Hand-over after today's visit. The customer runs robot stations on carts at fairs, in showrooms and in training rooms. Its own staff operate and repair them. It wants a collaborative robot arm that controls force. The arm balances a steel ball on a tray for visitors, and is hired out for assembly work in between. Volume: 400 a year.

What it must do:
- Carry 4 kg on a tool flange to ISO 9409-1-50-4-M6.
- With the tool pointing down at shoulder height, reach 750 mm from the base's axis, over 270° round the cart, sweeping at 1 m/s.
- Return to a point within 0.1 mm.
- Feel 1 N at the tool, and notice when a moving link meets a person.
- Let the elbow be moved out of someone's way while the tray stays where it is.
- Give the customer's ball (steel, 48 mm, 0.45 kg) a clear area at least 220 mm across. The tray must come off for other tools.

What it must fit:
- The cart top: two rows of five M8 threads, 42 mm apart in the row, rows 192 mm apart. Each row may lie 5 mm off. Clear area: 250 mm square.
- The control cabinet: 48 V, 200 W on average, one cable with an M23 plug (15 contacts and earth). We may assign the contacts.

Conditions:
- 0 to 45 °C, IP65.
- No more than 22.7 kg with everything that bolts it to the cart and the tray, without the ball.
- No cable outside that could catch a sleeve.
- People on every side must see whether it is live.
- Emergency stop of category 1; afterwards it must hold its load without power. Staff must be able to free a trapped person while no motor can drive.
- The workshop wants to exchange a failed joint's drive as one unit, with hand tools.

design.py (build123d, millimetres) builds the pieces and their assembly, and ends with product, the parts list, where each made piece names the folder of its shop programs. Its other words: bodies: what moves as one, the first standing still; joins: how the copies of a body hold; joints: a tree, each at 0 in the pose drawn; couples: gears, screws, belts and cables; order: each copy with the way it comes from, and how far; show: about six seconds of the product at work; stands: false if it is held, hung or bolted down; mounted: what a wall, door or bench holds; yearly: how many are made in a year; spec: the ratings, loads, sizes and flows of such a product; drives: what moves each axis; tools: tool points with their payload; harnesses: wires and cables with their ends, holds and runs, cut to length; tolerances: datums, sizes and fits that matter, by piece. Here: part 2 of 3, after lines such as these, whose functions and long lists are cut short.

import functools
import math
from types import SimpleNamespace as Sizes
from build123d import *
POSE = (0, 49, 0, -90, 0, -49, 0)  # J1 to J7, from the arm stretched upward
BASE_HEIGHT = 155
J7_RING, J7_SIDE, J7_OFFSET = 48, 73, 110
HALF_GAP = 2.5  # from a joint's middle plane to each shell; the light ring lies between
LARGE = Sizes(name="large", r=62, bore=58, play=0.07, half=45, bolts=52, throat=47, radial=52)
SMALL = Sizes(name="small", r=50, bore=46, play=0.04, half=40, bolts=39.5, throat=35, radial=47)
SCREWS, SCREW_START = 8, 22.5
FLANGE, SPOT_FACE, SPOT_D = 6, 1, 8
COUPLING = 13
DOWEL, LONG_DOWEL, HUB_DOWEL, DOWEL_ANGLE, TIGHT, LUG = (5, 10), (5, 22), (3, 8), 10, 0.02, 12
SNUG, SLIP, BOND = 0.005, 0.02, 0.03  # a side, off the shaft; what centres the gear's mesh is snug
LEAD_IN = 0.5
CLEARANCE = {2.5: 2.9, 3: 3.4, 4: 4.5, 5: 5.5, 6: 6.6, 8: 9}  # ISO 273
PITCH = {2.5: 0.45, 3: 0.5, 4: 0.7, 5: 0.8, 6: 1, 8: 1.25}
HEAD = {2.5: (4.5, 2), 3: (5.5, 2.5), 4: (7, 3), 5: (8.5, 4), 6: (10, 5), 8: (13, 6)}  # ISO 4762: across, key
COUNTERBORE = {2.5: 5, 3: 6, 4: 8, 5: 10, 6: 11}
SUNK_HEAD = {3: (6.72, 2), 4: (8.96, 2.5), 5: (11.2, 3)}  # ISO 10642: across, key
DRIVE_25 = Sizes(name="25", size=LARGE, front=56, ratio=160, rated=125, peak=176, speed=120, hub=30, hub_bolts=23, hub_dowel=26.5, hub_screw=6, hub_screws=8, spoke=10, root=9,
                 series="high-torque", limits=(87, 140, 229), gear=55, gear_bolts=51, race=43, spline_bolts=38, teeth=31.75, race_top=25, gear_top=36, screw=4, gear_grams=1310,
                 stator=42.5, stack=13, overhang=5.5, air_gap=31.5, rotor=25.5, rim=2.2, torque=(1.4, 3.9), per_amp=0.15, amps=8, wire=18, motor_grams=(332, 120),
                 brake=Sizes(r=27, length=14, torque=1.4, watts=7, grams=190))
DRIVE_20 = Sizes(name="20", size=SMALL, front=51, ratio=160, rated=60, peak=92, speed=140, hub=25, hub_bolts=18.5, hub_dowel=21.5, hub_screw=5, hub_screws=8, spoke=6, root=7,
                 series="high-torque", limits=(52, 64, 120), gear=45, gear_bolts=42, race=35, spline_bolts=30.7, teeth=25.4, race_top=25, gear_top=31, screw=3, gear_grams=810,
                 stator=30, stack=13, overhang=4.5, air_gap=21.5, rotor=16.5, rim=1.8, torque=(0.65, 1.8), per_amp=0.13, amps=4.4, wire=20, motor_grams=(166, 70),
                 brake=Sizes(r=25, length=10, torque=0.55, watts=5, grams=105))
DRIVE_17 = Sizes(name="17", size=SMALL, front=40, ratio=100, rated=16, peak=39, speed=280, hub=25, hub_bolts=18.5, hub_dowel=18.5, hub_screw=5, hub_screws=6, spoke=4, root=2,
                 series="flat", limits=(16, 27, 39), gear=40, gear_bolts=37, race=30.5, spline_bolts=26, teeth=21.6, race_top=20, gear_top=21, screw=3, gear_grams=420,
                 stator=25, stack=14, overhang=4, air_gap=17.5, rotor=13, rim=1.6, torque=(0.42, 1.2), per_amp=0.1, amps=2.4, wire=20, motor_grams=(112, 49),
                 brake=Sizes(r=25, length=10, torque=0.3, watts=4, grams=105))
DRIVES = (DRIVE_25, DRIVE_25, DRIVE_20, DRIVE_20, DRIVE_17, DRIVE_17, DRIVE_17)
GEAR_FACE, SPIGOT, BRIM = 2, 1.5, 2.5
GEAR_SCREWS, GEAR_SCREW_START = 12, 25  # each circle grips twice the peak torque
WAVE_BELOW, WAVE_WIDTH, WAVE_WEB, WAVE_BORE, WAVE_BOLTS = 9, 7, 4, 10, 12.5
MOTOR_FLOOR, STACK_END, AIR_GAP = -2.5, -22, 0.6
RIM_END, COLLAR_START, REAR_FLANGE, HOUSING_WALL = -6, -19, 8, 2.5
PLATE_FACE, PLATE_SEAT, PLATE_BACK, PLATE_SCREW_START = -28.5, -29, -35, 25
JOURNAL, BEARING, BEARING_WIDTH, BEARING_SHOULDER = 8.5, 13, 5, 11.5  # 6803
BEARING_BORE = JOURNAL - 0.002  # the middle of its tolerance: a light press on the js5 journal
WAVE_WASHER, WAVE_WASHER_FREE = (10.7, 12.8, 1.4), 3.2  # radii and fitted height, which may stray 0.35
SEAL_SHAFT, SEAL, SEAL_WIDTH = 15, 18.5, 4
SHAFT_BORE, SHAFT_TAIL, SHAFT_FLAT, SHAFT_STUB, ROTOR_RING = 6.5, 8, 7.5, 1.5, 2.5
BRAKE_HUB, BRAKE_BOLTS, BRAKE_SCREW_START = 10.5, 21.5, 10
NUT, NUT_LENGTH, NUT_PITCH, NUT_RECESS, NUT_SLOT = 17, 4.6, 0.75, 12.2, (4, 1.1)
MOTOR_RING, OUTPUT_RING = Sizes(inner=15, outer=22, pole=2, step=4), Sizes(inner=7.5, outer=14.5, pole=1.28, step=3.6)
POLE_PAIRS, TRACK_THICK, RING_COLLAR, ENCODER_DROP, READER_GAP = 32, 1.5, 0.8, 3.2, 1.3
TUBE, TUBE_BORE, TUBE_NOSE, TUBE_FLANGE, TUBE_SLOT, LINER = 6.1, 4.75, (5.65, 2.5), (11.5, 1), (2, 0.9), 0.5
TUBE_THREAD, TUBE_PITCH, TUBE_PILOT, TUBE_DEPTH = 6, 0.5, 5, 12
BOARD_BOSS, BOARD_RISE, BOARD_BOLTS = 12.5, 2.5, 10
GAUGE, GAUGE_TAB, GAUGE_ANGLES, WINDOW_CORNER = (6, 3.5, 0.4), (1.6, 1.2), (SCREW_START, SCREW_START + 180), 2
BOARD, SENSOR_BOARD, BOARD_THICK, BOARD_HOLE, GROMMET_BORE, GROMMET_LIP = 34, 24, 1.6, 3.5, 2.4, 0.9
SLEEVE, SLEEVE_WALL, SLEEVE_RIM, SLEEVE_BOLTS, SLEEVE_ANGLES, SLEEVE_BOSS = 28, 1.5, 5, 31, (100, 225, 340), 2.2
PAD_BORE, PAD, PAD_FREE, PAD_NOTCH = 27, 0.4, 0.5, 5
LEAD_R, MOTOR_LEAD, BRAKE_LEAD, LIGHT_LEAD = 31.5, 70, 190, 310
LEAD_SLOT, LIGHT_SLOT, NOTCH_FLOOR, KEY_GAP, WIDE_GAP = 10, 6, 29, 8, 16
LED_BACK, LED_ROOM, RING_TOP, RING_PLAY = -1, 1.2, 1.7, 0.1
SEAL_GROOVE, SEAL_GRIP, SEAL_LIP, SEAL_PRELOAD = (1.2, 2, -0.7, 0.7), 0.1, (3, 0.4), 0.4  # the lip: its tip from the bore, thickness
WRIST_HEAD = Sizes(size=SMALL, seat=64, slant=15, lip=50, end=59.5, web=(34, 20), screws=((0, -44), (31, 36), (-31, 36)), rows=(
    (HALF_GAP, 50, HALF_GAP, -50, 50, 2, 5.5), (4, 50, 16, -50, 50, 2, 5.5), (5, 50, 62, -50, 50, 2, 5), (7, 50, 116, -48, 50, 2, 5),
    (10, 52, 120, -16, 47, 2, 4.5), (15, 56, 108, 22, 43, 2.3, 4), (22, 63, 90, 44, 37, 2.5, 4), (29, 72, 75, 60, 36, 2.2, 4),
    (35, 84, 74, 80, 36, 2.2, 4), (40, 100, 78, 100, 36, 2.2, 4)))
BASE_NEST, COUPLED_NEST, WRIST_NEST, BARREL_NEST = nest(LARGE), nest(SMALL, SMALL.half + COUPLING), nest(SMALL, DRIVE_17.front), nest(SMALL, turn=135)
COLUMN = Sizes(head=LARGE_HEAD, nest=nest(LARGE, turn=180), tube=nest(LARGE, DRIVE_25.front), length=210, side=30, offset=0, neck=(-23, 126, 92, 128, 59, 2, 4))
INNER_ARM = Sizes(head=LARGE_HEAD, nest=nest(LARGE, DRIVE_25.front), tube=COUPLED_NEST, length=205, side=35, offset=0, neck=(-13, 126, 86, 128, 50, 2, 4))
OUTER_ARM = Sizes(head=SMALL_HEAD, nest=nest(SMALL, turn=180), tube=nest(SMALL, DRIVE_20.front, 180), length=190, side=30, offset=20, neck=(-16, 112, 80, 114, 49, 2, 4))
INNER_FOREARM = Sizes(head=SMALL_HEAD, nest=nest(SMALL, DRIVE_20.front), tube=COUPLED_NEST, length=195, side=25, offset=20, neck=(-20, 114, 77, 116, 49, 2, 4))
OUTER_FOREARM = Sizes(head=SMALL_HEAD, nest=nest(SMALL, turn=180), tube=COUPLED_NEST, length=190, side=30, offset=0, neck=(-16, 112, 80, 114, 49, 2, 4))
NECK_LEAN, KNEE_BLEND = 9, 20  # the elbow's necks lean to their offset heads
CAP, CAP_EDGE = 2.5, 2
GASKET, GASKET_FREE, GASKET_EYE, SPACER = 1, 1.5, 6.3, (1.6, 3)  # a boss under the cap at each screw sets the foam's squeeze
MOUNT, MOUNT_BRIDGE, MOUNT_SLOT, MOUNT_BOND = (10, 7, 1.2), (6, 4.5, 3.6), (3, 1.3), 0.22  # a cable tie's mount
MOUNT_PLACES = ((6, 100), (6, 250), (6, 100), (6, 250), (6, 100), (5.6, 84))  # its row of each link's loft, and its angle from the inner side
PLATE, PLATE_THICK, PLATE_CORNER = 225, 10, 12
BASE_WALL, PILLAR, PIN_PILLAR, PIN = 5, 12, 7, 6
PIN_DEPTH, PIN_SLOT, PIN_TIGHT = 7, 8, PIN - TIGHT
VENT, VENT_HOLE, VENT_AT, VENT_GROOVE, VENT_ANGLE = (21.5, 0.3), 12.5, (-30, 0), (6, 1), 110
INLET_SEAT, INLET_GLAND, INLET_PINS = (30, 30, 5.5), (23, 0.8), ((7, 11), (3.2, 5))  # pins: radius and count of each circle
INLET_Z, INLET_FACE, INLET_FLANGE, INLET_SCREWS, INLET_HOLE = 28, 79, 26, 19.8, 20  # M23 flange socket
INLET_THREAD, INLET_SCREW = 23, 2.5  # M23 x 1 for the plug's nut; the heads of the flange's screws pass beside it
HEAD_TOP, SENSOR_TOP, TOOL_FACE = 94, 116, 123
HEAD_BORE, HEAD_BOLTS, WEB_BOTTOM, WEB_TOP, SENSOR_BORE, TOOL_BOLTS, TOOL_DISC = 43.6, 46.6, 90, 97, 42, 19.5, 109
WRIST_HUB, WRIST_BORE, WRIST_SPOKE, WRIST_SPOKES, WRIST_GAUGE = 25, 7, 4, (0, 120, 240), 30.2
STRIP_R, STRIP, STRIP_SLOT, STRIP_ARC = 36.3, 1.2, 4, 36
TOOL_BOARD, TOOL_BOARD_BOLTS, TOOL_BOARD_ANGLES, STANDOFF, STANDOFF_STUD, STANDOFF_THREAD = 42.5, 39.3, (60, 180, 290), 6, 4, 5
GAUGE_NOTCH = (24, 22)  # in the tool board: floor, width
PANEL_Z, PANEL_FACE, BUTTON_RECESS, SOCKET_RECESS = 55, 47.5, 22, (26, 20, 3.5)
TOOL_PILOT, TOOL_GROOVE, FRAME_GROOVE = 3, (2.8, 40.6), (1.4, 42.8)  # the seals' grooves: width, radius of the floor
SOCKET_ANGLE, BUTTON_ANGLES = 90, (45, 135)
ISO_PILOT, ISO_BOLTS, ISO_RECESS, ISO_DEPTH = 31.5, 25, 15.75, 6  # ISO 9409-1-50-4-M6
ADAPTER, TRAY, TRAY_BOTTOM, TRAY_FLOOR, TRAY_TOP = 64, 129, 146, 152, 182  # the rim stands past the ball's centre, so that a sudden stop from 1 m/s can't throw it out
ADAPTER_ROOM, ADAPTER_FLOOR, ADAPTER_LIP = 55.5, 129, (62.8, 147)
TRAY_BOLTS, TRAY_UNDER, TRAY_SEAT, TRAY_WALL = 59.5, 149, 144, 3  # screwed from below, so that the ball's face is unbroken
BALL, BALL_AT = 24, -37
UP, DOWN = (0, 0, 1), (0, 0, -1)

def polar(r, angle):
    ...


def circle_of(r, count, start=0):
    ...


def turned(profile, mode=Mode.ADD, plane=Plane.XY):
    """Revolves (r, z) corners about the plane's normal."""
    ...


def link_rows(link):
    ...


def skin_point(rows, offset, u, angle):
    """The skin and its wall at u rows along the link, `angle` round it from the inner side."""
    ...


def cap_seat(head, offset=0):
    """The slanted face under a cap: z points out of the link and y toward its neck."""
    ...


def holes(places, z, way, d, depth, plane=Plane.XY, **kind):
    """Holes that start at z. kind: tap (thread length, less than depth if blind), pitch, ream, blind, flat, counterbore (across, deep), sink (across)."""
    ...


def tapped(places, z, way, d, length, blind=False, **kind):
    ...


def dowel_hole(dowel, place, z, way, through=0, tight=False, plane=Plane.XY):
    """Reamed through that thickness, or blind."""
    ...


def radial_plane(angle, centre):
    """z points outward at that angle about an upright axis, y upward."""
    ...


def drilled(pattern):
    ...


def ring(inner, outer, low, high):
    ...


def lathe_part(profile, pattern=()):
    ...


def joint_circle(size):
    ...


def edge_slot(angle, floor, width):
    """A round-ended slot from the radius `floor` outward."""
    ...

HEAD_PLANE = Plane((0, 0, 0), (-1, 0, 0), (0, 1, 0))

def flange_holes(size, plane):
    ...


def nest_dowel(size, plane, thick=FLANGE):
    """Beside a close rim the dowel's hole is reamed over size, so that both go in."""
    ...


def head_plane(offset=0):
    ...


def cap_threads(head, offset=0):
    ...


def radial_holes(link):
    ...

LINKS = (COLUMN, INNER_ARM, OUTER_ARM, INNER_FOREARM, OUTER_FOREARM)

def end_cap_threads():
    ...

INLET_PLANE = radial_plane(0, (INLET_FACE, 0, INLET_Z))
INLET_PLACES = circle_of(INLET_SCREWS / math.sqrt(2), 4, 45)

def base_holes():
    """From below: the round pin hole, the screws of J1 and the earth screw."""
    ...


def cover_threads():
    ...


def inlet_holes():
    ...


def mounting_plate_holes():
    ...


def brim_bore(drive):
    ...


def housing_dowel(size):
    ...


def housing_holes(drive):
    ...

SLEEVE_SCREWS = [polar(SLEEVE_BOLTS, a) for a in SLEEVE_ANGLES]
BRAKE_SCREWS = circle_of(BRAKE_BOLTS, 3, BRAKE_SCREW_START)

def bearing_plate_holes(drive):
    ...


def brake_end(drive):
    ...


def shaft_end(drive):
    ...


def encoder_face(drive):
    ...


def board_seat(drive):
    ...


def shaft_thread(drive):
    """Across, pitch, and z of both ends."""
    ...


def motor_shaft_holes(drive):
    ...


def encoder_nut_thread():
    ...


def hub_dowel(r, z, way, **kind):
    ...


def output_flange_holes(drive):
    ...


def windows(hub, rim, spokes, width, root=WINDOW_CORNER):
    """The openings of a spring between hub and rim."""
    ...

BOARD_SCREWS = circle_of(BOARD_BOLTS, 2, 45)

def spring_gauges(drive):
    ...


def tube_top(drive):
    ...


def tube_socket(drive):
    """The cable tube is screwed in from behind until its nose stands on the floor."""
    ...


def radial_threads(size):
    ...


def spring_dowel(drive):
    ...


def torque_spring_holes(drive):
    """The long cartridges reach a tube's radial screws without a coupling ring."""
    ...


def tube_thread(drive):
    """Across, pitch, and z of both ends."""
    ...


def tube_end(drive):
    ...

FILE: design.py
def cable_tube_profile(drive):
    """Its flange carries the output's encoder ring; unscrewed, it frees the nut and the brake."""
    top, end, (nose, length), (flange, thick) = tube_top(drive), tube_end(drive), TUBE_NOSE, TUBE_FLANGE
    spigot, back, land = OUTPUT_RING.inner - BOND, encoder_face(drive) + TRACK_THICK, tube_thread(drive)[2] - 0.3
    return [(TUBE_BORE, top), (nose, top), (nose, top - length + TUBE_THREAD - nose), (TUBE_THREAD, top - length), (TUBE_THREAD, land), (TUBE - SNUG, land - LEAD_IN), (TUBE - SNUG, back + thick),
            (flange, back + thick), (flange, back), (spigot, back), (spigot, end, 0.3), (TUBE_BORE, end)]


def make_cable_tube(drive):
    with BuildPart() as tube:
        turned(cable_tube_profile(drive))
        with BuildSketch(Plane.XY.offset(tube_end(drive))):  # for a pronged key
            Rectangle(2 * TUBE_FLANGE[0], TUBE_SLOT[0])
        extrude(amount=TUBE_SLOT[1], mode=Mode.SUBTRACT)
    return tube.part


def liner_top(drive):
    return drive.front + BOARD_RISE + BOARD_THICK + 1


def make_tube_liner(drive):
    """Flanged hot over the tube's rear end; in front it bushes the disc and the sensor board."""
    top, end, bore, lip = liner_top(drive), tube_end(drive), TUBE_BORE - LINER, TUBE_BORE + 0.8
    return lathe_part([(bore, end - LINER, 0.3), (lip, end - LINER), (lip, end), (TUBE_BORE, end), (TUBE_BORE, top), (bore, top)])


def coupling_ring_profile(size):
    top = size.half + COUPLING
    return [(size.throat - 0.4, top, 0.3), (size.bore - SLIP, top, LEAD_IN), (size.bore - SLIP, size.half, 0.3), (size.throat - 0.4, size.half, 0.3)]


def coupling_ring_holes(size):
    deep = COUPLING - FLANGE + SPOT_FACE
    return (holes(joint_circle(size), size.half + COUPLING, DOWN, CLEARANCE[4], COUPLING, counterbore=(COUNTERBORE[4], deep)) + radial_threads(size)
            + dowel_hole(DOWEL, polar(size.bolts, DOWEL_ANGLE), size.half + COUPLING, DOWN, COUPLING))


def make_coupling_ring(size):
    return lathe_part(coupling_ring_profile(size), coupling_ring_holes(size))


def make_light_ring(size):
    """Its bore centres on the drive housing's rim. Its whole lower face is bonded, and so sealed, to the fixed shell; the groove holds the lip seal."""
    (inner, outer, floor, edge), r, lean = SEAL_GROOVE, size.bore, 0.06
    return lathe_part([(r + RING_PLAY, -HALF_GAP), (size.r, -HALF_GAP), (size.r - lean, RING_TOP), (size.r - 0.6, RING_TOP), (r + outer, edge), (r + outer, floor),
                       (r + inner, floor), (r + inner, edge), (r + RING_PLAY + lean, edge)])


def make_lip_seal(size):
    """Drawn free. The turning shell's face bends its greased lip down, and it drags about 0.1 N m"""
    (inner, outer, floor, edge), (reach, thick), r, tip = SEAL_GROOVE, SEAL_LIP, size.bore, HALF_GAP + SEAL_PRELOAD
    inner, outer = r + inner - SEAL_GRIP, r + outer + SEAL_GRIP
    return lathe_part([(inner, floor), (outer, floor), (outer, edge + 0.6), (r + reach + thick / 2, tip - thick), (r + reach, tip), (inner, edge + 0.5)])


def flipped(places):
    """As seen from behind: x is the cartridge's -x."""
    return [(-x, y) for x, y in places]


def lead_notches():
    with BuildSketch() as notches:
        with Locations([Rot(0, 0, 180 - a) * Pos(NOTCH_FLOOR + 5, 0) for a in (MOTOR_LEAD, BRAKE_LEAD, LIGHT_LEAD)]):
            RectangleRounded(10, LEAD_SLOT, 2)
    return notches.sketch


def drive_board_outline():
    """Seen from its sockets, which face away from the motor."""
    with BuildSketch() as outline:
        Circle(BOARD)
        add(lead_notches(), mode=Mode.SUBTRACT)
        Circle(BOARD_HOLE, mode=Mode.SUBTRACT)
        with Locations(flipped(SLEEVE_SCREWS)):
            Circle(1.35, mode=Mode.SUBTRACT)
    return outline.sketch


def thermal_pad_outline():
    """Seen from the drive board."""
    with BuildSketch() as outline:
        Circle(BOARD)
        add([lead_notches(), *(edge_slot(180 - a, SLEEVE_BOLTS - PAD_NOTCH / 2, PAD_NOTCH) for a in SLEEVE_ANGLES)], mode=Mode.SUBTRACT)
        Circle(PAD_BORE, mode=Mode.SUBTRACT)
    return outline.sketch


def make_thermal_pad():
    """Soft filled silicone on glass cloth, 3 W/m K, 4 kV, tacky on one side. It is drawn free, and squeezed by a fifth."""
    with BuildPart() as pad:
        extrude(thermal_pad_outline(), PAD_FREE)
    return pad.part


def sensor_board_outline():
    with BuildSketch() as outline:
        Circle(SENSOR_BOARD)
        Circle(TUBE_BORE + 0.25, mode=Mode.SUBTRACT)
        with Locations(BOARD_SCREWS):
            Circle(1.35, mode=Mode.SUBTRACT)
    return outline.sketch


TOOL_BOARD_SCREWS = [polar(TOOL_BOARD_BOLTS, a) for a in TOOL_BOARD_ANGLES]


def tool_board_outline():
    """Seen from its parts, which face away from the wrist sensor; the gauges' leads pass its notches."""
    floor, width = GAUGE_NOTCH
    with BuildSketch() as outline:
        Circle(TOOL_BOARD)
        with Locations([Rot(0, 0, 180 - a) * Pos(floor + width / 2, 0) for a in WRIST_SPOKES]):
            RectangleRounded(width, width, 3, mode=Mode.SUBTRACT)
        with Locations(flipped(TOOL_BOARD_SCREWS)):
            Circle(1.35, mode=Mode.SUBTRACT)
    return outline.sketch


def make_board(outline):
    with BuildPart() as board:
        extrude(outline, BOARD_THICK)
    return board.part


# ================================================================ flange head, wrist sensor and tray
def flange_head_profile():
    return [(HEAD_BORE, HEAD_TOP, LEAD_IN), (SMALL.r, HEAD_TOP, LEAD_IN), (SMALL.r, HALF_GAP), (SMALL.bore, HALF_GAP, LEAD_IN), (SMALL.bore, SMALL.half),
            (SMALL.throat, SMALL.half), (SMALL.throat, SMALL.half + FLANGE - SPOT_FACE), (HEAD_BORE, SMALL.half + FLANGE - SPOT_FACE)]


def panel(angle):
    return radial_plane(angle, (*polar(PANEL_FACE, angle), PANEL_Z))


def frame_dowel(way, **kind):
    return dowel_hole(HUB_DOWEL, polar(HEAD_BOLTS, SCREW_START), HEAD_TOP, way, **kind)


def flange_head_holes():
    deep, wall = SMALL.r - PANEL_FACE, PANEL_FACE - HEAD_BORE + 0.5
    return (holes(joint_circle(SMALL), SMALL.half, UP, CLEARANCE[4], FLANGE - SPOT_FACE) + tapped(circle_of(HEAD_BOLTS, SCREWS), HEAD_TOP, DOWN, 2.5, 7, True)
            + nest_dowel(WRIST_NEST, Plane.XY, FLANGE - SPOT_FACE) + frame_dowel(DOWN, tight=True)
            + tapped([(0, 0)], 0, DOWN, 10, wall, plane=panel(SOCKET_ANGLE), pitch=0.75)
            + [h for a in BUTTON_ANGLES for h in tapped([(0, 0)], deep, DOWN, 12, deep + wall, plane=panel(a), pitch=0.75, counterbore=(BUTTON_RECESS, deep))])


def make_flange_head():
    with BuildPart() as head:
        turned(flange_head_profile())
        with BuildSketch(panel(SOCKET_ANGLE)):
            RectangleRounded(*SOCKET_RECESS)
        extrude(amount=5, mode=Mode.SUBTRACT)
        drilled(flange_head_holes())
    return head.part


FRAME_SEAL_Z = (WEB_BOTTOM + HEAD_TOP) / 2


def sensor_frame_profile():
    pilot, (wide, floor) = HEAD_BORE - 2 * SLIP, FRAME_GROOVE
    groove = [(pilot, FRAME_SEAL_Z + wide / 2), (floor, FRAME_SEAL_Z + wide / 2), (floor, FRAME_SEAL_Z - wide / 2), (pilot, FRAME_SEAL_Z - wide / 2)]
    return [(SENSOR_BORE, SENSOR_TOP, 0.8), (SMALL.r, SENSOR_TOP, LEAD_IN), (SMALL.r, HEAD_TOP, LEAD_IN), (pilot, HEAD_TOP), *groove, (pilot, WEB_BOTTOM, LEAD_IN),
            (WRIST_BORE, WEB_BOTTOM), (WRIST_BORE, WEB_TOP, LEAD_IN), (SENSOR_BORE, WEB_TOP)]


def sensor_frame_holes():
    return (holes(circle_of(HEAD_BOLTS, SCREWS), SENSOR_TOP, DOWN, CLEARANCE[2.5], SENSOR_TOP - HEAD_TOP, counterbore=(COUNTERBORE[2.5], 3))
            + holes(circle_of(TOOL_BOLTS, SCREWS, SCREW_START), WEB_BOTTOM, UP, CLEARANCE[4], WEB_TOP - WEB_BOTTOM, counterbore=(COUNTERBORE[4], 4.5))
            + tapped(TOOL_BOARD_SCREWS, WEB_BOTTOM, UP, 2.5, WEB_TOP - WEB_BOTTOM)
            + frame_dowel(UP) + hub_dowel(TOOL_BOLTS, WEB_BOTTOM, UP, through=WEB_TOP - WEB_BOTTOM))


def sensor_frame_windows():
    return windows(WRIST_HUB, STRIP_R, WRIST_SPOKES, WRIST_SPOKE)


def sensor_frame_slots():
    with BuildSketch() as slots:
        for a in WRIST_SPOKES:
            with BuildLine(mode=Mode.PRIVATE):
                middle = CenterArc((0, 0), STRIP_R + STRIP + STRIP_SLOT / 2, a - STRIP_ARC / 2, STRIP_ARC)
            SlotArc(middle, STRIP_SLOT)
    return slots.sketch


def wrist_gauges():
    """The halves of each bridge lie on opposite faces of a spoke, under and over it or on its two flanks. Bending adds, and the stretch that
    a warm hub or rim causes cancels. 1.1 uV/V a newton along the axis and 4 across it, a noise of 0.1 N at 500 Hz."""
    faces = [Pos(WRIST_GAUGE, 0, z) * Rot(turn, 0, 180) for z, turn in ((WEB_BOTTOM, 180), (WEB_TOP, 0))]
    flanks = [Pos(WRIST_GAUGE, side * WRIST_SPOKE / 2, (WEB_BOTTOM + WEB_TOP) / 2) * Rot(-90 * side, 0, 0) for side in (1, -1)]
    return [Rot(0, 0, a) * place for a in WRIST_SPOKES for place in faces + flanks]


def make_sensor_frame():
    with BuildPart() as frame:
        turned(sensor_frame_profile())
        extrude(sensor_frame_windows(), WEB_TOP, mode=Mode.SUBTRACT)
        extrude(sensor_frame_slots(), WEB_TOP, UP, mode=Mode.SUBTRACT)
        drilled(sensor_frame_holes())
    return frame.part


TOOL_SEAL_Z = (TOOL_DISC + SENSOR_TOP) / 2


def tool_flange_profile():
    disc, (wide, groove) = SENSOR_BORE - 0.4, TOOL_GROOVE
    return [(0, TOOL_FACE - ISO_DEPTH), (ISO_RECESS, TOOL_FACE - ISO_DEPTH), (ISO_RECESS, TOOL_FACE, LEAD_IN), (ISO_PILOT, TOOL_FACE, LEAD_IN), (ISO_PILOT, SENSOR_TOP), (disc, SENSOR_TOP, 0.3),
            (disc, TOOL_SEAL_Z + wide / 2), (groove, TOOL_SEAL_Z + wide / 2), (groove, TOOL_SEAL_Z - wide / 2), (disc, TOOL_SEAL_Z - wide / 2), (disc, TOOL_DISC, 0.3), (WRIST_HUB - 0.5, TOOL_DISC),
            (WRIST_HUB - 0.5, WEB_TOP, 0.3), (WRIST_BORE - SLIP, WEB_TOP), (WRIST_BORE - SLIP, WEB_TOP - TOOL_PILOT, LEAD_IN), (0, WEB_TOP - TOOL_PILOT)]


def tool_flange_holes():
    return (holes(circle_of(ISO_BOLTS, 4, 45), TOOL_FACE, DOWN, 6, 12, tap=9.5, blind=True)
            + holes([(ISO_BOLTS, 0)], TOOL_FACE, DOWN, PIN, 8, ream=True, blind=True) + tapped(circle_of(TOOL_BOLTS, SCREWS, SCREW_START), WEB_TOP, UP, 4, 10.6, True)
            + hub_dowel(TOOL_BOLTS, WEB_TOP, UP, tight=True))


def make_tool_flange():
    return lathe_part(tool_flange_profile(), tool_flange_holes())


def tray_adapter_profile():
    pilot = ISO_RECESS - 2 * SLIP  # loose enough for the pin beside it
    lip, top = ADAPTER_LIP
    return [(ADAPTER_ROOM, TRAY_SEAT, LEAD_IN), (lip, TRAY_SEAT), (lip, top, 0.3), (ADAPTER, top, 0.3), (ADAPTER, TOOL_FACE, 1), (pilot, TOOL_FACE),
            (pilot, TOOL_FACE - 4, LEAD_IN), (11, TOOL_FACE - 4), (11, ADAPTER_FLOOR), (ADAPTER_ROOM, ADAPTER_FLOOR)]


TRAY_SCREWS = circle_of(TRAY_BOLTS, 4, 45)


def tray_adapter_holes():
    floor = ADAPTER_FLOOR - TOOL_FACE
    return (holes(circle_of(ISO_BOLTS, 4, 45), ADAPTER_FLOOR, DOWN, CLEARANCE[6], floor) + holes([(ISO_BOLTS, 0)], ADAPTER_FLOOR, DOWN, PIN_TIGHT, floor, ream=True)
            + holes(TRAY_SCREWS, TOOL_FACE, UP, CLEARANCE[3], TRAY_SEAT - TOOL_FACE, counterbore=(COUNTERBORE[3], 5.5)))


def make_tray_adapter():
    return lathe_part(tray_adapter_profile(), tray_adapter_holes())


TRAY_BOSS = ADAPTER_LIP[0] - 0.05


def tray_profile():
    return [(0, TRAY_FLOOR), (TRAY - TRAY_WALL, TRAY_FLOOR), (TRAY - TRAY_WALL, TRAY_TOP, LEAD_IN), (TRAY, TRAY_TOP, LEAD_IN), (TRAY, TRAY_BOTTOM, 1),
            (TRAY_BOSS, TRAY_BOTTOM), (TRAY_BOSS, TRAY_SEAT, LEAD_IN), (ADAPTER_ROOM, TRAY_SEAT, LEAD_IN), (ADAPTER_ROOM, TRAY_UNDER), (0, TRAY_UNDER)]


def tray_holes():
    return holes(TRAY_SCREWS, TRAY_SEAT, UP, 3, 6.2, tap=5.3, blind=True)


def make_tray():
    with BuildPart() as tray:
        turned(tray_profile())
        turned(ring(TRAY_BOSS, TRAY - TRAY_WALL, TRAY_SEAT, TRAY_UNDER), Mode.SUBTRACT)
        drilled(tray_holes())
    return tray.part


# ================================================================ bought parts
def make_screw(standard, d, length):
    across, key = (SUNK_HEAD if standard == "ISO10642" else HEAD)[d]
    top = 0 if standard == "ISO10642" else d
    head = [(across / 2, top, d / 10), (across / 2, 0), (d / 2, 0)] if top else [(across / 2, 0), (d / 2, (d - across) / 2)]
    with BuildPart() as screw:
        turned([(0, top), *head, (d / 2, -length), (0, -length)])
        with BuildSketch(Plane.XY.offset(top)):
            RegularPolygon(key / 2, 6, major_radius=False)
        extrude(amount=-d / 2, mode=Mode.SUBTRACT)
    return screw.part


def make_standoff():
    with BuildPart() as standoff:
        with BuildSketch():
            RegularPolygon(2.25, 6, major_radius=False)
        extrude(amount=STANDOFF)
        turned(ring(0, 1.25, -STANDOFF_STUD, 0))
        turned(ring(0, 1.25, STANDOFF - STANDOFF_THREAD, STANDOFF), Mode.SUBTRACT)
    return standoff.part


def gear_holes(drive):
    return holes(circle_of(drive.gear_bolts, GEAR_SCREWS, GEAR_SCREW_START), drive.race_top, DOWN, CLEARANCE[drive.screw], drive.race_top)


def make_flexspline(drive):
    brim, cup, top = GEAR_FACE + BRIM, drive.teeth - 0.15, drive.gear_top - 2
    return lathe_part([(brim_bore(drive), GEAR_FACE, 0.3), (drive.gear, GEAR_FACE), (drive.gear, brim), (cup, brim, 1), (cup, top), (cup - 0.7, top), (cup - 0.7, brim - 0.6, 1.4),
                       (brim_bore(drive), brim - 0.6)], gear_holes(drive))


ROLLER_BELOW, ROLLER = 9, 3


def make_output_bearing(drive):
    """The crossed roller bearing's outer ring."""
    r, low, top, z = drive.race + 0.05, GEAR_FACE + BRIM, drive.race_top, drive.race_top - ROLLER_BELOW
    return lathe_part([(r, low), (drive.gear, low), (drive.gear, top, 0.3), (r, top), (r, z + ROLLER), (r + ROLLER, z), (r, z - ROLLER)], gear_holes(drive))


def spline_threads(drive):
    return holes(circle_of(drive.spline_bolts, GEAR_SCREWS), drive.gear_top, DOWN, drive.screw, 9, tap=8.5, blind=True, flat=True)


def make_circular_spline(drive):
    r, low, top, z = drive.race, GEAR_FACE + BRIM + 1.5, drive.gear_top, drive.race_top - ROLLER_BELOW
    return lathe_part([(drive.teeth + 1, low), (r, low), (r, z - ROLLER), (r + ROLLER, z), (r, z + ROLLER), (r, top), (drive.teeth + 1.5, top, 0.3), (drive.teeth + 1.5, top - 2),
                       (drive.teeth, top - 2), (drive.teeth, top - WAVE_BELOW), (drive.teeth + 1, top - WAVE_BELOW)], spline_threads(drive))


def make_wave_generator(drive):
    low, r = drive.gear_top - WAVE_BELOW, drive.teeth - 1
    top = low + WAVE_WIDTH
    return lathe_part([(WAVE_BORE, low, LEAD_IN), (r, low), (r, top), (r - 1, top), (r - 1, top - 1.5), (r - 3.8, top - 1.5), (r - 3.8, top), (r - 5.2, top), (r - 5.2, low + WAVE_WEB), (WAVE_BORE, low + WAVE_WEB)],
                      holes(circle_of(WAVE_BOLTS, 4), low + WAVE_WEB, DOWN, CLEARANCE[2.5], WAVE_WEB))


LEAD_TAB = PLATE_BACK + 1


def make_stator(drive):
    """Stack, potted windings, and the tab at which the phase leads leave."""
    top, winding, back = STACK_END + drive.stack, drive.stator - drive.rim, STACK_END - drive.overhang
    inner = drive.air_gap + 0.5
    with BuildPart() as stator:
        turned([(drive.air_gap, STACK_END), (inner, STACK_END), (inner, back, 1), (winding, back, 1), (winding, STACK_END), (drive.stator, STACK_END), (drive.stator, top, 0.3), (winding, top),
                (winding, top + drive.overhang, 1), (inner, top + drive.overhang, 1), (inner, top), (drive.air_gap, top)])
        for start, end, high in ((inner + 1.2, inner + 4, back), (min(inner + 1.2, LEAD_R - 2), max(inner + 4, LEAD_R + 2), PLATE_SEAT - 1)):
            with Locations(Rot(0, 0, MOTOR_LEAD) * Pos(start, 0, LEAD_TAB)):
                Box(end - start, LEAD_SLOT - 2.5, high - LEAD_TAB, align=(Align.MIN, Align.CENTER, Align.MIN))
    return stator.part


def make_rotor(drive):
    top = STACK_END + drive.stack
    return lathe_part([(drive.rotor, STACK_END), (drive.air_gap - AIR_GAP, STACK_END), (drive.air_gap - AIR_GAP, top), (drive.rotor, top, LEAD_IN)])


def make_bearing_ring(outer):
    middle = BEARING_WIDTH / 2
    if outer:
        return lathe_part([(BEARING, 0, 0.3), (BEARING, BEARING_WIDTH, 0.3), (10.15, BEARING_WIDTH), (10.15, middle + 0.8), (10.95, middle), (10.15, middle - 0.8), (10.15, 0)])
    return lathe_part([(BEARING_BORE, 0, 0.3), (9.95, 0), (9.95, middle - 1), (10.95, middle), (9.95, middle + 1), (9.95, BEARING_WIDTH), (BEARING_BORE, BEARING_WIDTH, 0.3)])


def make_o_ring(bore, cord):
    with BuildPart() as o_ring:
        Torus((bore + cord) / 2, cord / 2)
    return o_ring.part


def make_ball():
    with BuildPart() as ball:
        Sphere(BALL)
    return ball.part


def make_dowel_pin(d, length):
    return lathe_part([(0, 0), (d / 2, 0, d / 10), (d / 2, length, d / 10), (0, length)])


def make_wave_washer():
    inner, outer, height = WAVE_WASHER
    return lathe_part(ring(inner, outer, 0, height))


def make_motor_ring():
    """The collar of its steel carrier centres on the nut."""
    inner, outer = MOTOR_RING.inner, MOTOR_RING.outer
    return lathe_part([(inner, 0), (outer, 0), (outer, TRACK_THICK), (inner + RING_COLLAR, TRACK_THICK), (inner + RING_COLLAR, ENCODER_DROP), (inner, ENCODER_DROP)])


def make_output_ring():
    return lathe_part(ring(OUTPUT_RING.inner, OUTPUT_RING.outer, 0, TRACK_THICK))


def make_gauge():
    """The foil under its sealing coat, and the potted tab at which the leads leave."""
    with BuildPart() as gauge:
        Box(*GAUGE, align=(Align.CENTER, Align.CENTER, Align.MIN))
        with Locations((GAUGE[0] / 2, 0)):
            Box(GAUGE_TAB[0], GAUGE[1], GAUGE_TAB[1], align=(Align.MAX, Align.CENTER, Align.MIN))
    return gauge.part


def make_shaft_seal():
    return lathe_part([(SEAL_SHAFT + 0.6, 0), (SEAL, 0, 0.4), (SEAL, SEAL_WIDTH), (SEAL - 1, SEAL_WIDTH), (SEAL - 1, 1), (SEAL_SHAFT + 1.3, 1), (SEAL_SHAFT + 0.8, 3.5), (SEAL_SHAFT, 3.5), (SEAL_SHAFT, 2.8)])


BRAKE_DISC = PLATE_BACK - 1.5


def make_brake_body(drive):
    """Friction plate, three spacers, and armature with the coil's pot."""
    r, end = drive.brake.r, brake_end(drive)
    with BuildPart() as body:
        turned(ring(BEARING_SHOULDER, r, BRAKE_DISC, PLATE_BACK))
        for x, y in BRAKE_SCREWS:
            turned(ring(0, 2.5, BRAKE_DISC - 2, BRAKE_DISC), plane=Plane((x, y, 0)))
        turned([(BEARING_SHOULDER, end), (r, end, LEAD_IN), (r, BRAKE_DISC - 2), (BEARING_SHOULDER, BRAKE_DISC - 2)])
        with Locations(Rot(0, 0, BRAKE_LEAD) * Pos(r - 1, 0, end + 3)):
            Box(LEAD_R - r + 2.5, 5, 3, align=(Align.MIN, Align.CENTER, Align.MIN))
        drilled(holes(BRAKE_SCREWS, end, UP, CLEARANCE[2.5], drive.brake.length))
    return body.part


def make_brake_disc(drive):
    end, nose = shaft_end(drive) + NUT_LENGTH, WAVE_BORE - 0.1
    with BuildPart() as disc:
        turned([(0, PLATE_BACK), (nose, PLATE_BACK), (nose, BRAKE_DISC - 0.15), (17.5, BRAKE_DISC - 0.15), (17.5, BRAKE_DISC - 1.85), (BRAKE_HUB, BRAKE_DISC - 1.85), (BRAKE_HUB, end), (0, end)])
        with BuildSketch():
            Circle(SHAFT_TAIL)
            Rectangle(2 * (SHAFT_FLAT + BOND), 20, mode=Mode.INTERSECT)
        extrude(amount=end, mode=Mode.SUBTRACT)
    return disc.part


def make_led_strip(size):
    r = size.bore - LED_ROOM + BOND
    with BuildPart() as strip:
        turned(ring(r, r + 0.9, LED_BACK + 0.4, GEAR_FACE - 0.2))
        with Locations(Rot(0, 0, LIGHT_LEAD) * Pos(r - 1.5, 0, RIM_END)):
            Box(2, 3, LED_BACK + 1 - RIM_END, align=(Align.MIN, Align.CENTER, Align.MIN))
    return strip.part


def make_grommet():
    lip, top = BOARD_HOLE + 1, BOARD_THICK + GROMMET_LIP
    return lathe_part([(GROMMET_BORE, -GROMMET_LIP, 0.4), (lip, -GROMMET_LIP, 0.5), (lip, 0), (BOARD_HOLE, 0), (BOARD_HOLE, BOARD_THICK), (lip, BOARD_THICK), (lip, top, 0.5), (GROMMET_BORE, top, 0.4)])


def make_tie_mount():
    """The cable lies along x, on the bridge."""
    with BuildPart() as mount:
        for block in (MOUNT, MOUNT_BRIDGE):
            Box(*block, align=(Align.CENTER, Align.CENTER, Align.MIN))
        with Locations((0, 0, MOUNT[2])):
            Box(MOUNT_SLOT[0], MOUNT[1], MOUNT_SLOT[1], align=(Align.CENTER, Align.CENTER, Align.MIN), mode=Mode.SUBTRACT)
    return mount.part


INLET_CONTACTS = [p for circle in INLET_PINS for p in circle_of(*circle)]


def make_inlet_socket():
    with BuildPart() as socket:
        with BuildSketch():
            RectangleRounded(INLET_FLANGE, INLET_FLANGE, 3)
        extrude(amount=3)
        turned([(0, -9), (9.8, -9), (9.8, 1), (10.5, 1), (10.5, 8), (INLET_THREAD / 2, 8), (INLET_THREAD / 2, 17, LEAD_IN), (9.5, 17), (9.5, 7), (0, 7)])
        with Locations([(*p, 7) for p in INLET_CONTACTS]):
            Cylinder(0.5, 7, align=(Align.CENTER, Align.CENTER, Align.MIN))
        drilled(holes(INLET_PLACES, 3, DOWN, INLET_SCREW + 0.2, 3))
    return socket.part


PANEL_DEPTH = 13


def make_tool_socket():
    with BuildPart() as socket:
        turned([(0, -PANEL_DEPTH), (4, -PANEL_DEPTH), (4, -5), (5, -5), (5, 0), (6.5, 0), (6.5, 2.5, LEAD_IN), (4, 2.5), (4, -3), (2.8, -3), (2.8, 2), (0, 2)])
        drilled(holes(circle_of(1.7, 4, 45), 2, DOWN, 1, 4, blind=True, flat=True))
    return socket.part


def make_button():
    return lathe_part([(0, -PANEL_DEPTH), (5, -PANEL_DEPTH), (5, -6), (6, -6), (6, 0), (8.5, 0), (8.5, 2, 1), (5.5, 2), (5.5, 4, 1.2), (0, 4)])


# ================================================================ places of the links
def point(frame, *p):
    return [round(v, 3) for v in (frame * Pos(*p)).position]


def way(frame, *v):
    return [round(c, 6) for c in (frame * Pos(*v)).position - frame.position]


BASE_AT = Pos(0, 0, PLATE_THICK)
J1_AT = BASE_AT * Pos(0, 0, BASE_HEIGHT)
LINK_1 = J1_AT * Rot(0, 0, 180 + POSE[0])
J2_AT = LINK_1 * Pos(0, COLUMN.side, COLUMN.length)
LINK_2 = J2_AT * Rot(0, POSE[1], 0)
J3_AT = LINK_2 * Pos(0, INNER_ARM.side, INNER_ARM.length)
LINK_3 = J3_AT * Rot(0, 0, POSE[2])
J4_AT = LINK_3 * Pos(-OUTER_ARM.offset, -OUTER_ARM.side, OUTER_ARM.length)
LINK_4 = J4_AT * Rot(0, 0, 180) * Rot(0, POSE[3], 0)
J5_AT = LINK_4 * Pos(-INNER_FOREARM.offset, INNER_FOREARM.side, INNER_FOREARM.length)
LINK_5 = J5_AT * Rot(0, 0, 180 + POSE[4])
J6_AT = LINK_5 * Pos(0, OUTER_FOREARM.side, OUTER_FOREARM.length)
LINK_6 = J6_AT * Rot(0, POSE[5], 0)
J7_AT = LINK_6 * Pos(-J7_RING, J7_SIDE, J7_OFFSET) * Rot(0, -90, 0)
LINK_7 = J7_AT * Rot(0, 0, POSE[6])
SHELL_AT = (J2_AT * Rot(180, 0, 0), LINK_2, J4_AT * Rot(0, 180, 0), LINK_4, J6_AT * Rot(180, 0, 0), LINK_6)
# The two halves of each cartridge; at a pitch joint y points to the neck of the link that the half lies in.
FIXED = (J1_AT, SHELL_AT[0] * Plane.XZ.location, J3_AT, SHELL_AT[2] * Rot(0, -NECK_LEAN, 0) * Plane.XZ.location, J5_AT, SHELL_AT[4] * Plane.XZ.location, J7_AT * Rot(0, 0, 135))

MOVING = (LINK_1, LINK_2 * HEAD_PLANE.location, LINK_3, LINK_4 * head_plane(INNER_FOREARM.offset).location, LINK_5, LINK_6 * HEAD_PLANE.location, LINK_7)
TOOL_BOARD_AT = Pos(0, 0, WEB_BOTTOM - STANDOFF) * Rot(0, 180, 0)
BODIES = ("base", "shoulder column", "inner upper arm", "outer upper arm", "inner forearm", "outer forearm", "wrist", "flange head")
SHELLS = ("Shoulder column", "Inner upper arm", "Outer upper arm", "Inner forearm", "Outer forearm", "Wrist housing")
CAPS = ("Shoulder", "Shoulder", "Elbow", "Elbow", "Elbow", "Wrist")


def neck_mount(k):
    """On the side of a link's neck, where a finger reaches it from the cap's opening."""
    rows, offset = (link_rows(LINKS[k]), LINKS[k].offset) if k < len(LINKS) else (WRIST_HEAD.rows, 0)
    row, side = MOUNT_PLACES[k]
    near = lambda du, da: skin_point(rows, offset, row + du, side + da)[0]
    skin, wall = skin_point(rows, offset, row, side)
    along = near(0.1, 0) - near(-0.1, 0)
    inward = along.cross(near(0, 2) - near(0, -2)).normalized()
    return SHELL_AT[k] * Plane(skin + inward * (wall + MOUNT_BOND), along, inward).location


MOUNT_AT = (*map(neck_mount, range(len(SHELLS))), LINK_7 * Rot(0, 0, 315) * Plane((math.sqrt(HEAD_BORE**2 - MOUNT[0]**2 / 4), 0, 62), (0, -1, 0), (-1, 0, 0)).location)

# ================================================================ list of pieces
pieces, places, bodies, joins = {}, {}, {name: [] for name in BODIES}, []
SILVER, ANODISED, BAR, STRONG_BAR = "#c6c7c9 paint", "#d2d3d4 anodised aluminium", "aluminium 6061-T6", "aluminium 7075-T6"


def threads(pattern):
    return [{"male": False, "d": h.d, "pitch": h.pitch, "from": [round(v, 3) for v in h.at], "to": [round(v, 3) for v in h.at + h.way * h.tap]} for h in pattern if h.tap]


def made(name, material, finish, pattern=(), **more):
    pieces[name] = {"folder": name.lower().replace(" ", "_"), "material": material, "finish": finish, **({"threads": threads(pattern)} if threads(pattern) else {}), **more}


def bought(name, what, material, finish, grams, **more):
    pieces[name] = {"bought": what, "material": material, "finish": finish, "grams": round(grams, 1), **more}


def outer_thread(d, pitch, root, tip):
    return [{"male": True, "d": d, "pitch": pitch, "from": [0, 0, root], "to": [0, 0, tip]}]


made("Mounting plate", BAR, "#7d7e7b anodised aluminium", mounting_plate_holes())
made("Base", "aluminium A356-T6", SILVER, base_holes() + inlet_holes() + cover_threads())
made("Base cover", "aluminium 5052-H32", ANODISED)
for name, link in zip(SHELLS, LINKS):
    made(name, "aluminium A356-T6", SILVER, cap_threads(link.head, link.offset))
made("Wrist housing", "aluminium A356-T6", SILVER, cap_threads(WRIST_HEAD) + end_cap_threads())
for name in ("Shoulder", "Elbow", "Wrist"):
    made(f"{name} cap", BAR, "#cfcdcb paint")
made("End cap", "PC-ABS", "#cfcdcb plastic")
for name in ("Base", "Shoulder", "Elbow", "Wrist", "End"):
    made(f"{name} gasket", "foam", "#b4b5b6 rubber")
made("Flange head", BAR, SILVER, flange_head_holes())
made("Force sensor frame", STRONG_BAR, SILVER, sensor_frame_holes())
made("Tool flange", STRONG_BAR, ANODISED, tool_flange_holes())
made("Tray adapter", BAR, ANODISED)
made("Tray", BAR, ANODISED, tray_holes())
for name in ("Drive board", "Sensor board", "Tool board"):
    made(name, "FR4", "green")
made("Thermal pad", "silicone", "#8fa6c4 rubber")
made("Coupling ring small", BAR, "aluminium", coupling_ring_holes(SMALL))
made("Encoder nut", STRONG_BAR, "aluminium", encoder_nut_thread())
for size in (LARGE, SMALL):
    made(f"Light ring {size.name}", "PC", "#f2faff plastic")
    made(f"Running seal {size.name}", "TPU", "#f2faff rubber")
    bought(f"LED strip {size.name}", f"flexible LED strip ring {2 * size.bore - 2} x 2.4, 12 V 0.7 W, with leads", "polyimide", "white plastic", 2)
bought("Board standoff", f"hexagon standoff M2.5 x {STANDOFF} + {STANDOFF_STUD}, male and female, 4.5 across flats", "brass", "nickel", 0.8,
       threads=outer_thread(2.5, PITCH[2.5], 0, -STANDOFF_STUD) + threads(tapped([(0, 0)], STANDOFF, DOWN, 2.5, STANDOFF_THREAD)))
# Gears, brakes and encoder rings have the sizes and ratings of their class, still to be checked against one supplier's sheets
for drive in (DRIVE_25, DRIVE_20, DRIVE_17):
    n = drive.name
    made(f"Drive housing {n}", BAR, "aluminium", housing_holes(drive))
    made(f"Bearing plate {n}", BAR, "aluminium", bearing_plate_holes(drive))
    made(f"Motor shaft {n}", "alloy steel 42CrMo4", "bright steel", threads=threads(motor_shaft_holes(drive)) + outer_thread(*shaft_thread(drive)))
    made(f"Rotor clamp ring {n}", "free-cutting steel 11SMnPb30", "bright steel")
    made(f"Output flange {n}", STRONG_BAR, "aluminium", output_flange_holes(drive))
    made(f"Torque sensor disc {n}", STRONG_BAR, "aluminium", torque_spring_holes(drive) + tube_socket(drive))
    made(f"Cable tube {n}", BAR, "aluminium", threads=outer_thread(*tube_thread(drive)))
    made(f"Tube liner {n}", "PTFE", "white plastic", set=True)
    gear = f"strain wave reducer, {drive.series} hat unit {n}, {drive.ratio} to 1, " + "%d N m at 2000 rpm, %d lasting, %d peak, with crossed roller bearing" % drive.limits
    bought(f"Flexspline {n}", gear, "alloy steel", "bright steel", 0.08 * drive.gear_grams)
    bought(f"Crossed roller bearing {n}", gear, "bearing steel", "grey steel", 0.43 * drive.gear_grams)
    bought(f"Circular spline {n}", gear, "bearing steel", "blackened steel", 0.41 * drive.gear_grams, threads=threads(spline_threads(drive)))
    bought(f"Wave generator {n}", gear, "bearing steel", "bright steel", 0.08 * drive.gear_grams)
    lasting, peak = drive.torque
    motor = f"frameless servo motor kit {2 * drive.stator:g} x {drive.stack}, 48 V, {lasting} N m at {lasting / drive.per_amp:.1f} A, peak {peak} N m, bore {2 * drive.rotor:g}, axial lead exit"
    bought(f"Motor stator {n}", motor, "laminated silicon steel, potted copper", "copper", drive.motor_grams[0])
    bought(f"Motor rotor {n}", motor, "steel ring with neodymium magnets", "nickel", drive.motor_grams[1])
    brake = f"thin spring-applied brake {drive.brake.torque} N m, 48 V {drive.brake.watts} W, bore 16, {2 * drive.brake.r} x {drive.brake.length}"
    bought(f"Brake body {n}", brake, "mild steel S235", "zinc steel", 0.88 * drive.brake.grams)
    bought(f"Brake disc {n}", brake, "steel hub with friction linings", "black linings", 0.12 * drive.brake.grams)
for name in ("Rotor bearing outer ring", "Rotor bearing inner ring"):
    pieces[name] = {"bought": "BEARING 6803"}
for name, track, grams in (("Motor", MOTOR_RING, 7.5), ("Output", OUTPUT_RING, 4)):
    bought(f"{name} encoder ring", f"absolute magnetic encoder ring {2 * track.outer:g} x {2 * track.inner:g} x {TRACK_THICK}, axial, nonius tracks of {POLE_PAIRS} and {POLE_PAIRS - 1} pole pairs, "
           f"poles {track.pole} wide, on a steel carrier", "stainless steel 430", "blackened steel", grams)
for name, bridge in (("Shear", "full"), ("Bending", "half")):
    bought(f"{name} gauge", f"{bridge}-bridge foil strain gauge for {name.lower()}, 6 x 3.5, 1000 ohm, matched to aluminium, sealed, with leads", "polyimide", "#c8862a plastic", 0.1)
bought("Shaft seal", "rotary shaft seal 30 x 37 x 4, nbr", "rubber NBR", "black rubber", 3)
bought("Bearing wave washer", f"wave spring washer for bearings, 25.6 x 21.4 x 0.3, free height {WAVE_WASHER_FREE}, 40 N", "spring steel", "blackened steel", 0.4)
bought("Cable grommet", f"rubber grommet {2 * GROMMET_BORE} x 7, groove 1.6", "rubber EPDM", "black rubber", 0.2)
bought("Tie mount", "cable tie mount 10 x 7, for ties 2.5 wide, bonded with epoxy", "nylon PA66", "white plastic", 0.2)
bought("Base socket", "circular connector M23, 15 pins and earth, flange mount, IP67, 150 V, 8 A a pin", "brass", "nickel", 45)
bought("Tool socket", "flush panel socket M8, 4 poles, screw-in M10 x 0.75, with seal and leads, IP67, 30 V, 3 A", "brass", "black plastic", 8, threads=outer_thread(10, 0.75, 0, -5))
bought("Guide button", "panel push button 12 mm, black, IP67, 24 V 0.1 A", "aluminium", "#33363a plastic", 6, threads=outer_thread(12, 0.75, 0, -6))
bought("Record button", "panel push button 12 mm, stainless, IP67, 24 V 0.1 A", "stainless steel 304", "chrome", 10, threads=outer_thread(12, 0.75, 0, -6))
bought("Vent membrane", f"self-adhesive pressure vent, ePTFE membrane {VENT_HOLE} / {VENT[0]}, IP67, 4 l/min at 7 kPa", "PTFE", "white plastic", 0.1)
bought("Earth washer", "serrated contact washer for M4, 4.3 x 9 x 0.8", "spring steel", "zinc steel", 0.3)
pieces["Socket seal"] = {"bought": f"ORING {INLET_GLAND[0] - 2}x1"}
pieces["Frame seal"] = {"bought": f"ORING {2 * FRAME_GROOVE[1]}x1"}
bought("Gasket spacer", "spacer washer 3.2 x 6 x 1", "stainless steel 304", "bright steel", 0.2)
DOWEL_KINDS = {"Dowel pin": (PIN, 2 * PIN), "Joint dowel": DOWEL, "Long joint dowel": LONG_DOWEL, "Hub dowel": HUB_DOWEL}
for name, kind in DOWEL_KINDS.items():
    pieces[name] = {"bought": "ISO2338 %dx%d" % kind}
# Sponge, so that it takes no more than 0.2 % of the wrist sensor's load.
bought("Flange seal", f"closed-cell silicone sponge cord ring {2 * TOOL_GROOVE[1]} x 2", "foam", "black rubber", 0.3)
pieces["Ball"] = {"bought": f"BALL {2 * BALL}", "finish": "chrome", "prop": True}
SCREW_KINDS = {
    "Joint screw": ("ISO4762", 4, 12), "Radial screw": ("ISO10642", 4, 12), "Cap screw": ("ISO10642", 3, 10), "Foot screw": ("ISO4762", 8, 20),
    "Gear screw 25": ("ISO4762", 4, 30), "Gear screw 20": ("ISO4762", 3, 30), "Gear screw 17": ("ISO4762", 3, 25), "Spline screw": ("ISO4762", 3, 10), "Hub screw M6": ("ISO4762", 6, 14),
    "Hub screw M5": ("ISO4762", 5, 12), "Wave generator screw": ("ISO4762", 2.5, 8), "Plate screw": ("ISO4762", 2.5, 12), "Brake screw small": ("ISO4762", 2.5, 16),
    "Board screw": ("ISO4762", 2.5, 6), "Frame screw": ("ISO4762", 2.5, 25), "Socket screw": ("ISO4762", INLET_SCREW, 8), "Earth screw": ("ISO4762", 4, 6),
    "Cover screw": ("ISO10642", 3, 8), "End cap screw": ("ISO10642", 3, 10), "Brake screw large": ("ISO4762", 2.5, 20), "Tray screw": ("ISO4762", 3, 20)}
# Encoder nuts and cable tubes get a light thread lock too.
# Each gear runs in its maker's grease; flange sealant closes its two faces, to the drive housing and to the output flange.
# Liquid lock would crack the end cap and insulate the earth screw. Screws that pass a shell's wall also get sealant under their heads.
LOCKED = {name: f"{name}, thread lock" for name in SCREW_KINDS} | {"End cap screw": "End cap screw, nylon patch", "Earth screw": "Earth screw"}
for name, kind in SCREW_KINDS.items():
    pieces[LOCKED[name]] = {"bought": "%s M%gx%d" % kind, "finish": "blackened steel"}


# ================================================================ copies and order of assembly
def copy(piece, at, body, join=None):
    places.setdefault(piece, []).append(at)
    name = f"{piece}-{len(places[piece])}"
    bodies.setdefault(body, []).append(name)
    if join:
        joins.append([name, *join])
    return name


def step(names, frame=None, side=1, travel=130):
    """The copies come along the frame's z, from that side."""
    return {"put": names if isinstance(names, list) else [names], **({"from": way(frame, 0, 0, side), "travel": travel} if frame else {})}


def led_in(name, *stations):
    """The copy's way, from its place outward."""
    return {"put": [name], "path": [[round(v, 3) for v in b.position - a.position] for a, b in zip(stations, stations[1:])]}


def group(name, steps, frame, side=1, travel=130):
    return [{"group": name, "steps": steps}, step("@" + name, frame, side, travel)]


def screwed(kind, frame, pattern, body, sunk=0, travel=110):
    """A step that puts a screw into each of these parallel holes."""
    seats = [frame * Plane(h.at + h.way * (h.counterbore[1] if h.counterbore else sunk), z_dir=-h.way).location for h in pattern]
    return step([copy(LOCKED[kind], seat, body) for seat in seats], seats[0], 1, travel)


def clearance_holes(pattern, d):
    return [h for h in pattern if h.d == CLEARANCE[d]]


def doweled(name, frame, pattern, holder, body):
    """A step that presses a dowel into the tight hole among these."""
    d = DOWEL_KINDS[name][0]
    seat = next(frame * Plane(h.at + h.way * (h.depth - 1), z_dir=-h.way).location for h in pattern if h.d == d - TIGHT)
    return step(copy(name, seat, body, (holder, "press")), seat, 1, 15)


def gauged(name, seats, spring, body):
    """Steps that bond gauges to a spring."""
    names = [copy(name, seat, body, (spring, "glue")) for seat in seats]
    return [step(gauge, seat, 1, 5) for gauge, seat in zip(names, seats)]


def cartridge(j):
    """Builds joint j aside, from the housing outward to both ends."""
    drive, fixed, moving, still, output, rotor = DRIVES[j], FIXED[j], MOVING[j], BODIES[j], BODIES[j + 1], f"J{j + 1} rotor"
    n, size = drive.name, drive.size
    housing, plate = copy(f"Drive housing {n}", fixed, still), copy(f"Bearing plate {n}", fixed, still)
    stator = copy(f"Motor stator {n}", fixed, still, (housing, "glue"))
    shaft = copy(f"Motor shaft {n}", fixed, rotor)
    magnets = copy(f"Motor rotor {n}", fixed, rotor, (shaft, "glue"))
    bearing = lambda z, body: [copy("Rotor bearing inner ring", fixed * Pos(0, 0, z), rotor, (shaft, "press")), copy("Rotor bearing outer ring", fixed * Pos(0, 0, z), body)]
    gear = [copy(f"Flexspline {n}", fixed, still), copy(f"Crossed roller bearing {n}", fixed, still), copy(f"Circular spline {n}", moving, output), copy(f"Wave generator {n}", fixed, rotor)]
    flange, disc, tube = (copy(f"{name} {n}", moving, output) for name in ("Output flange", "Torque sensor disc", "Cable tube"))
    brake, nut = copy(f"Brake body {n}", fixed, still), copy("Encoder nut", fixed * Pos(0, 0, shaft_end(drive)), rotor)
    strip = copy(f"LED strip {size.name}", fixed, still, (housing, "glue"))
    drive_at, sensor_at = fixed * Pos(0, 0, board_seat(drive)) * Rot(0, 180, 0), moving * Pos(0, 0, drive.front + BOARD_RISE)
    board, sensor, track = copy("Drive board", drive_at, still), copy("Sensor board", sensor_at, output), Pos(0, 0, encoder_face(drive))
    coupled = (j == 4, j in (2, 4))  # a coupling ring in front, and one behind
    dowels = ["Long joint dowel" if fitted else "Joint dowel" for fitted in coupled]
    steps = [
        step(housing),
        doweled(dowels[1], fixed, housing_dowel(size), housing, still),
        step(copy("Shaft seal", fixed * Pos(0, 0, GEAR_FACE + SPIGOT - SEAL_WIDTH), still, (housing, "press")), fixed, 1, 15),
        step(strip, fixed, 1, 20),
        step(stator, fixed, -1, 60),
        *group(rotor, [step(shaft), step(magnets, fixed, -1, 50), step(copy(f"Rotor clamp ring {n}", fixed, rotor, (shaft, "press")), fixed, -1, 40)], fixed, -1, 95),
        step(plate, fixed, -1, 35),
        screwed("Plate screw", fixed, clearance_holes(bearing_plate_holes(drive), 2.5), still, travel=35),
        step(bearing(PLATE_BACK, still), fixed, -1, 30),
        step([brake, copy(f"Brake disc {n}", fixed, rotor)], fixed, -1, 20),
        screwed(f"Brake screw {size.name}", fixed, holes(BRAKE_SCREWS, brake_end(drive), UP, 2.5, drive.brake.length), still, travel=25),
        *group(f"J{j + 1} encoder nut", [step(nut), step(copy("Motor encoder ring", fixed * track, rotor, (nut, "glue")), fixed, -1, 10)], fixed, -1, 15),
        step(gear, fixed, 1, 45),
        screwed(f"Gear screw {n}", fixed, gear_holes(drive), still, travel=50),
        screwed("Wave generator screw", fixed, holes(circle_of(WAVE_BOLTS, 4), drive.gear_top - WAVE_BELOW + WAVE_WEB, DOWN, 2.5, WAVE_WEB), rotor, travel=30),
        step(bearing(drive.gear_top, output), fixed, 1, 15),
        step(copy("Bearing wave washer", moving * Pos(0, 0, drive.gear_top + BEARING_WIDTH), output), moving, 1, 10),
        *group(f"J{j + 1} output flange", [step(flange), doweled("Hub dowel", moving, output_flange_holes(drive), flange, output)], moving, 1, 20),
        screwed("Joint screw" if drive.screw == 4 else "Spline screw", moving, clearance_holes(output_flange_holes(drive), drive.screw), output, travel=25),
        *group(f"J{j + 1} torque sensor", [step(disc), doweled(dowels[0], moving, spring_dowel(drive), disc, output),
                                           *gauged("Shear gauge", [moving * seat for seat in spring_gauges(drive)], disc, output)], moving, 1, 20),
        screwed(f"Hub screw M{drive.hub_screw}", moving, clearance_holes(torque_spring_holes(drive), drive.hub_screw), output, travel=30),
        *group(f"J{j + 1} cable tube", [step(tube), step(copy(f"Tube liner {n}", moving, output, (tube, "stake")), moving, -1, 125),
                                        step(copy("Output encoder ring", moving * track, output, (tube, "glue")), moving, -1, 10)], moving, -1, 125),
        step(copy("Thermal pad", drive_at * Pos(0, 0, -PAD), still, (plate, "glue")), fixed, -1, 15),
        *group(f"J{j + 1} drive board", [step(board), step(copy("Cable grommet", drive_at, still, (board, "snap")), drive_at, 1, 15)], drive_at, 1, 30),
        board_screws(drive_at, flipped(SLEEVE_SCREWS), still),
        step(sensor, sensor_at, 1, 30),
        board_screws(sensor_at, BOARD_SCREWS, output)]
    units.append(Sizes(stator=stator, rotor=magnets, spline=gear[2], wave=gear[3], strip=strip, brake=brake, last=steps[-1]["put"][-1]))
    for at, body, fitted in zip((moving, fixed * Rot(180, 0, 0)), (output, still), coupled):
        if fitted:
            steps += [step(copy("Coupling ring small", at, body), at, 1, 45), screwed("Joint screw", at, clearance_holes(coupling_ring_holes(size), 4), body, travel=45)]
    return group(f"J{j + 1} cartridge", steps, fixed, 1, 90)


def light_ring(j):
    """Once the cartridge is screwed into its fixed link, the ring goes over it onto that link's face."""
    name, fixed, body = DRIVES[j].size.name, FIXED[j], BODIES[j]
    lens = copy(f"Light ring {name}", fixed, body, (f"{('Base', *SHELLS)[j]}-1", "glue"))
    return group(f"J{j + 1} light ring", [step(lens), step(copy(f"Running seal {name}", fixed, body, (lens, "press")), fixed, 1, 10)], fixed, 1, 85)


def board_screws(at, places, body):
    return screwed("Board screw", at, holes(places, BOARD_THICK, DOWN, 2.5, BOARD_THICK), body, travel=20)


def link_body(k, name, at, opening, travel=90, *more):
    """A link gets its tie mount, through that opening, before it goes over the joint below it."""
    shell, seat = copy(name, at, BODIES[k + 1]), MOUNT_AT[k]
    mount = copy("Tie mount", seat, BODIES[k + 1], (shell, "glue"))
    return group(f"link {k + 1}", [step(shell), led_in(mount, seat, seat * Pos(0, 0, 30), at * opening, at * opening * Pos(0, 0, 40)), *more], MOVING[k], 1, travel)


def cap_opening(head, offset=0):
    return cap_seat(head, offset).location * Pos(0, head.lip - 20)


def tray_screw(hole):
    """It is led in from the side, under the adapter's rim."""
    seat = LINK_7 * Plane(hole.at + hole.way * hole.counterbore[1], (hole.at.X, hole.at.Y, 0), DOWN).location
    return led_in(copy(LOCKED["Tray screw"], seat, TIP), seat, seat * Pos(0, 0, 30), seat * Pos(90, 0, 30))


def radial_screws(k):
    return [screwed("Radial screw", SHELL_AT[k], [h], BODIES[k + 1], 0.3, 20) for h in radial_holes(LINKS[k])]


def flange_screws(k, size, plane):
    return screwed("Joint screw", SHELL_AT[k], flange_holes(size, plane), BODIES[k + 1], travel=70)


def capped(name, shell, at, screws, body, lid="cap", thick=CAP, screw="Cap screw"):
    """The gasket sticks to the shell. The flat base cover carries the vent and has no bosses: spacers are bonded into its gasket's eyes."""
    top, stuck = at * Pos(0, 0, GASKET), (f"{shell}-1", "glue")
    gasket, cap = copy(f"{name} gasket", at, body, stuck), copy(f"{name} {lid}", top, body)
    closing = [step(cap, at, 1, 30)]
    if lid == "cover":
        vent = copy("Vent membrane", top * Pos(*VENT_AT, -VENT[1]), body, (cap, "glue"))
        closing = [step([copy("Gasket spacer", at * Pos(*p), body, stuck) for p in screws], at, 1, 30), *group("vented cover", [step(cap), step(vent, at, -1, 10)], at, 1, 30)]
    return [step(gasket, at, 1, 30), *closing, screwed(screw, top, holes(screws, thick, DOWN, 3, thick), body, travel=25)]


units = []
INLET_AT = BASE_AT * INLET_PLANE.location
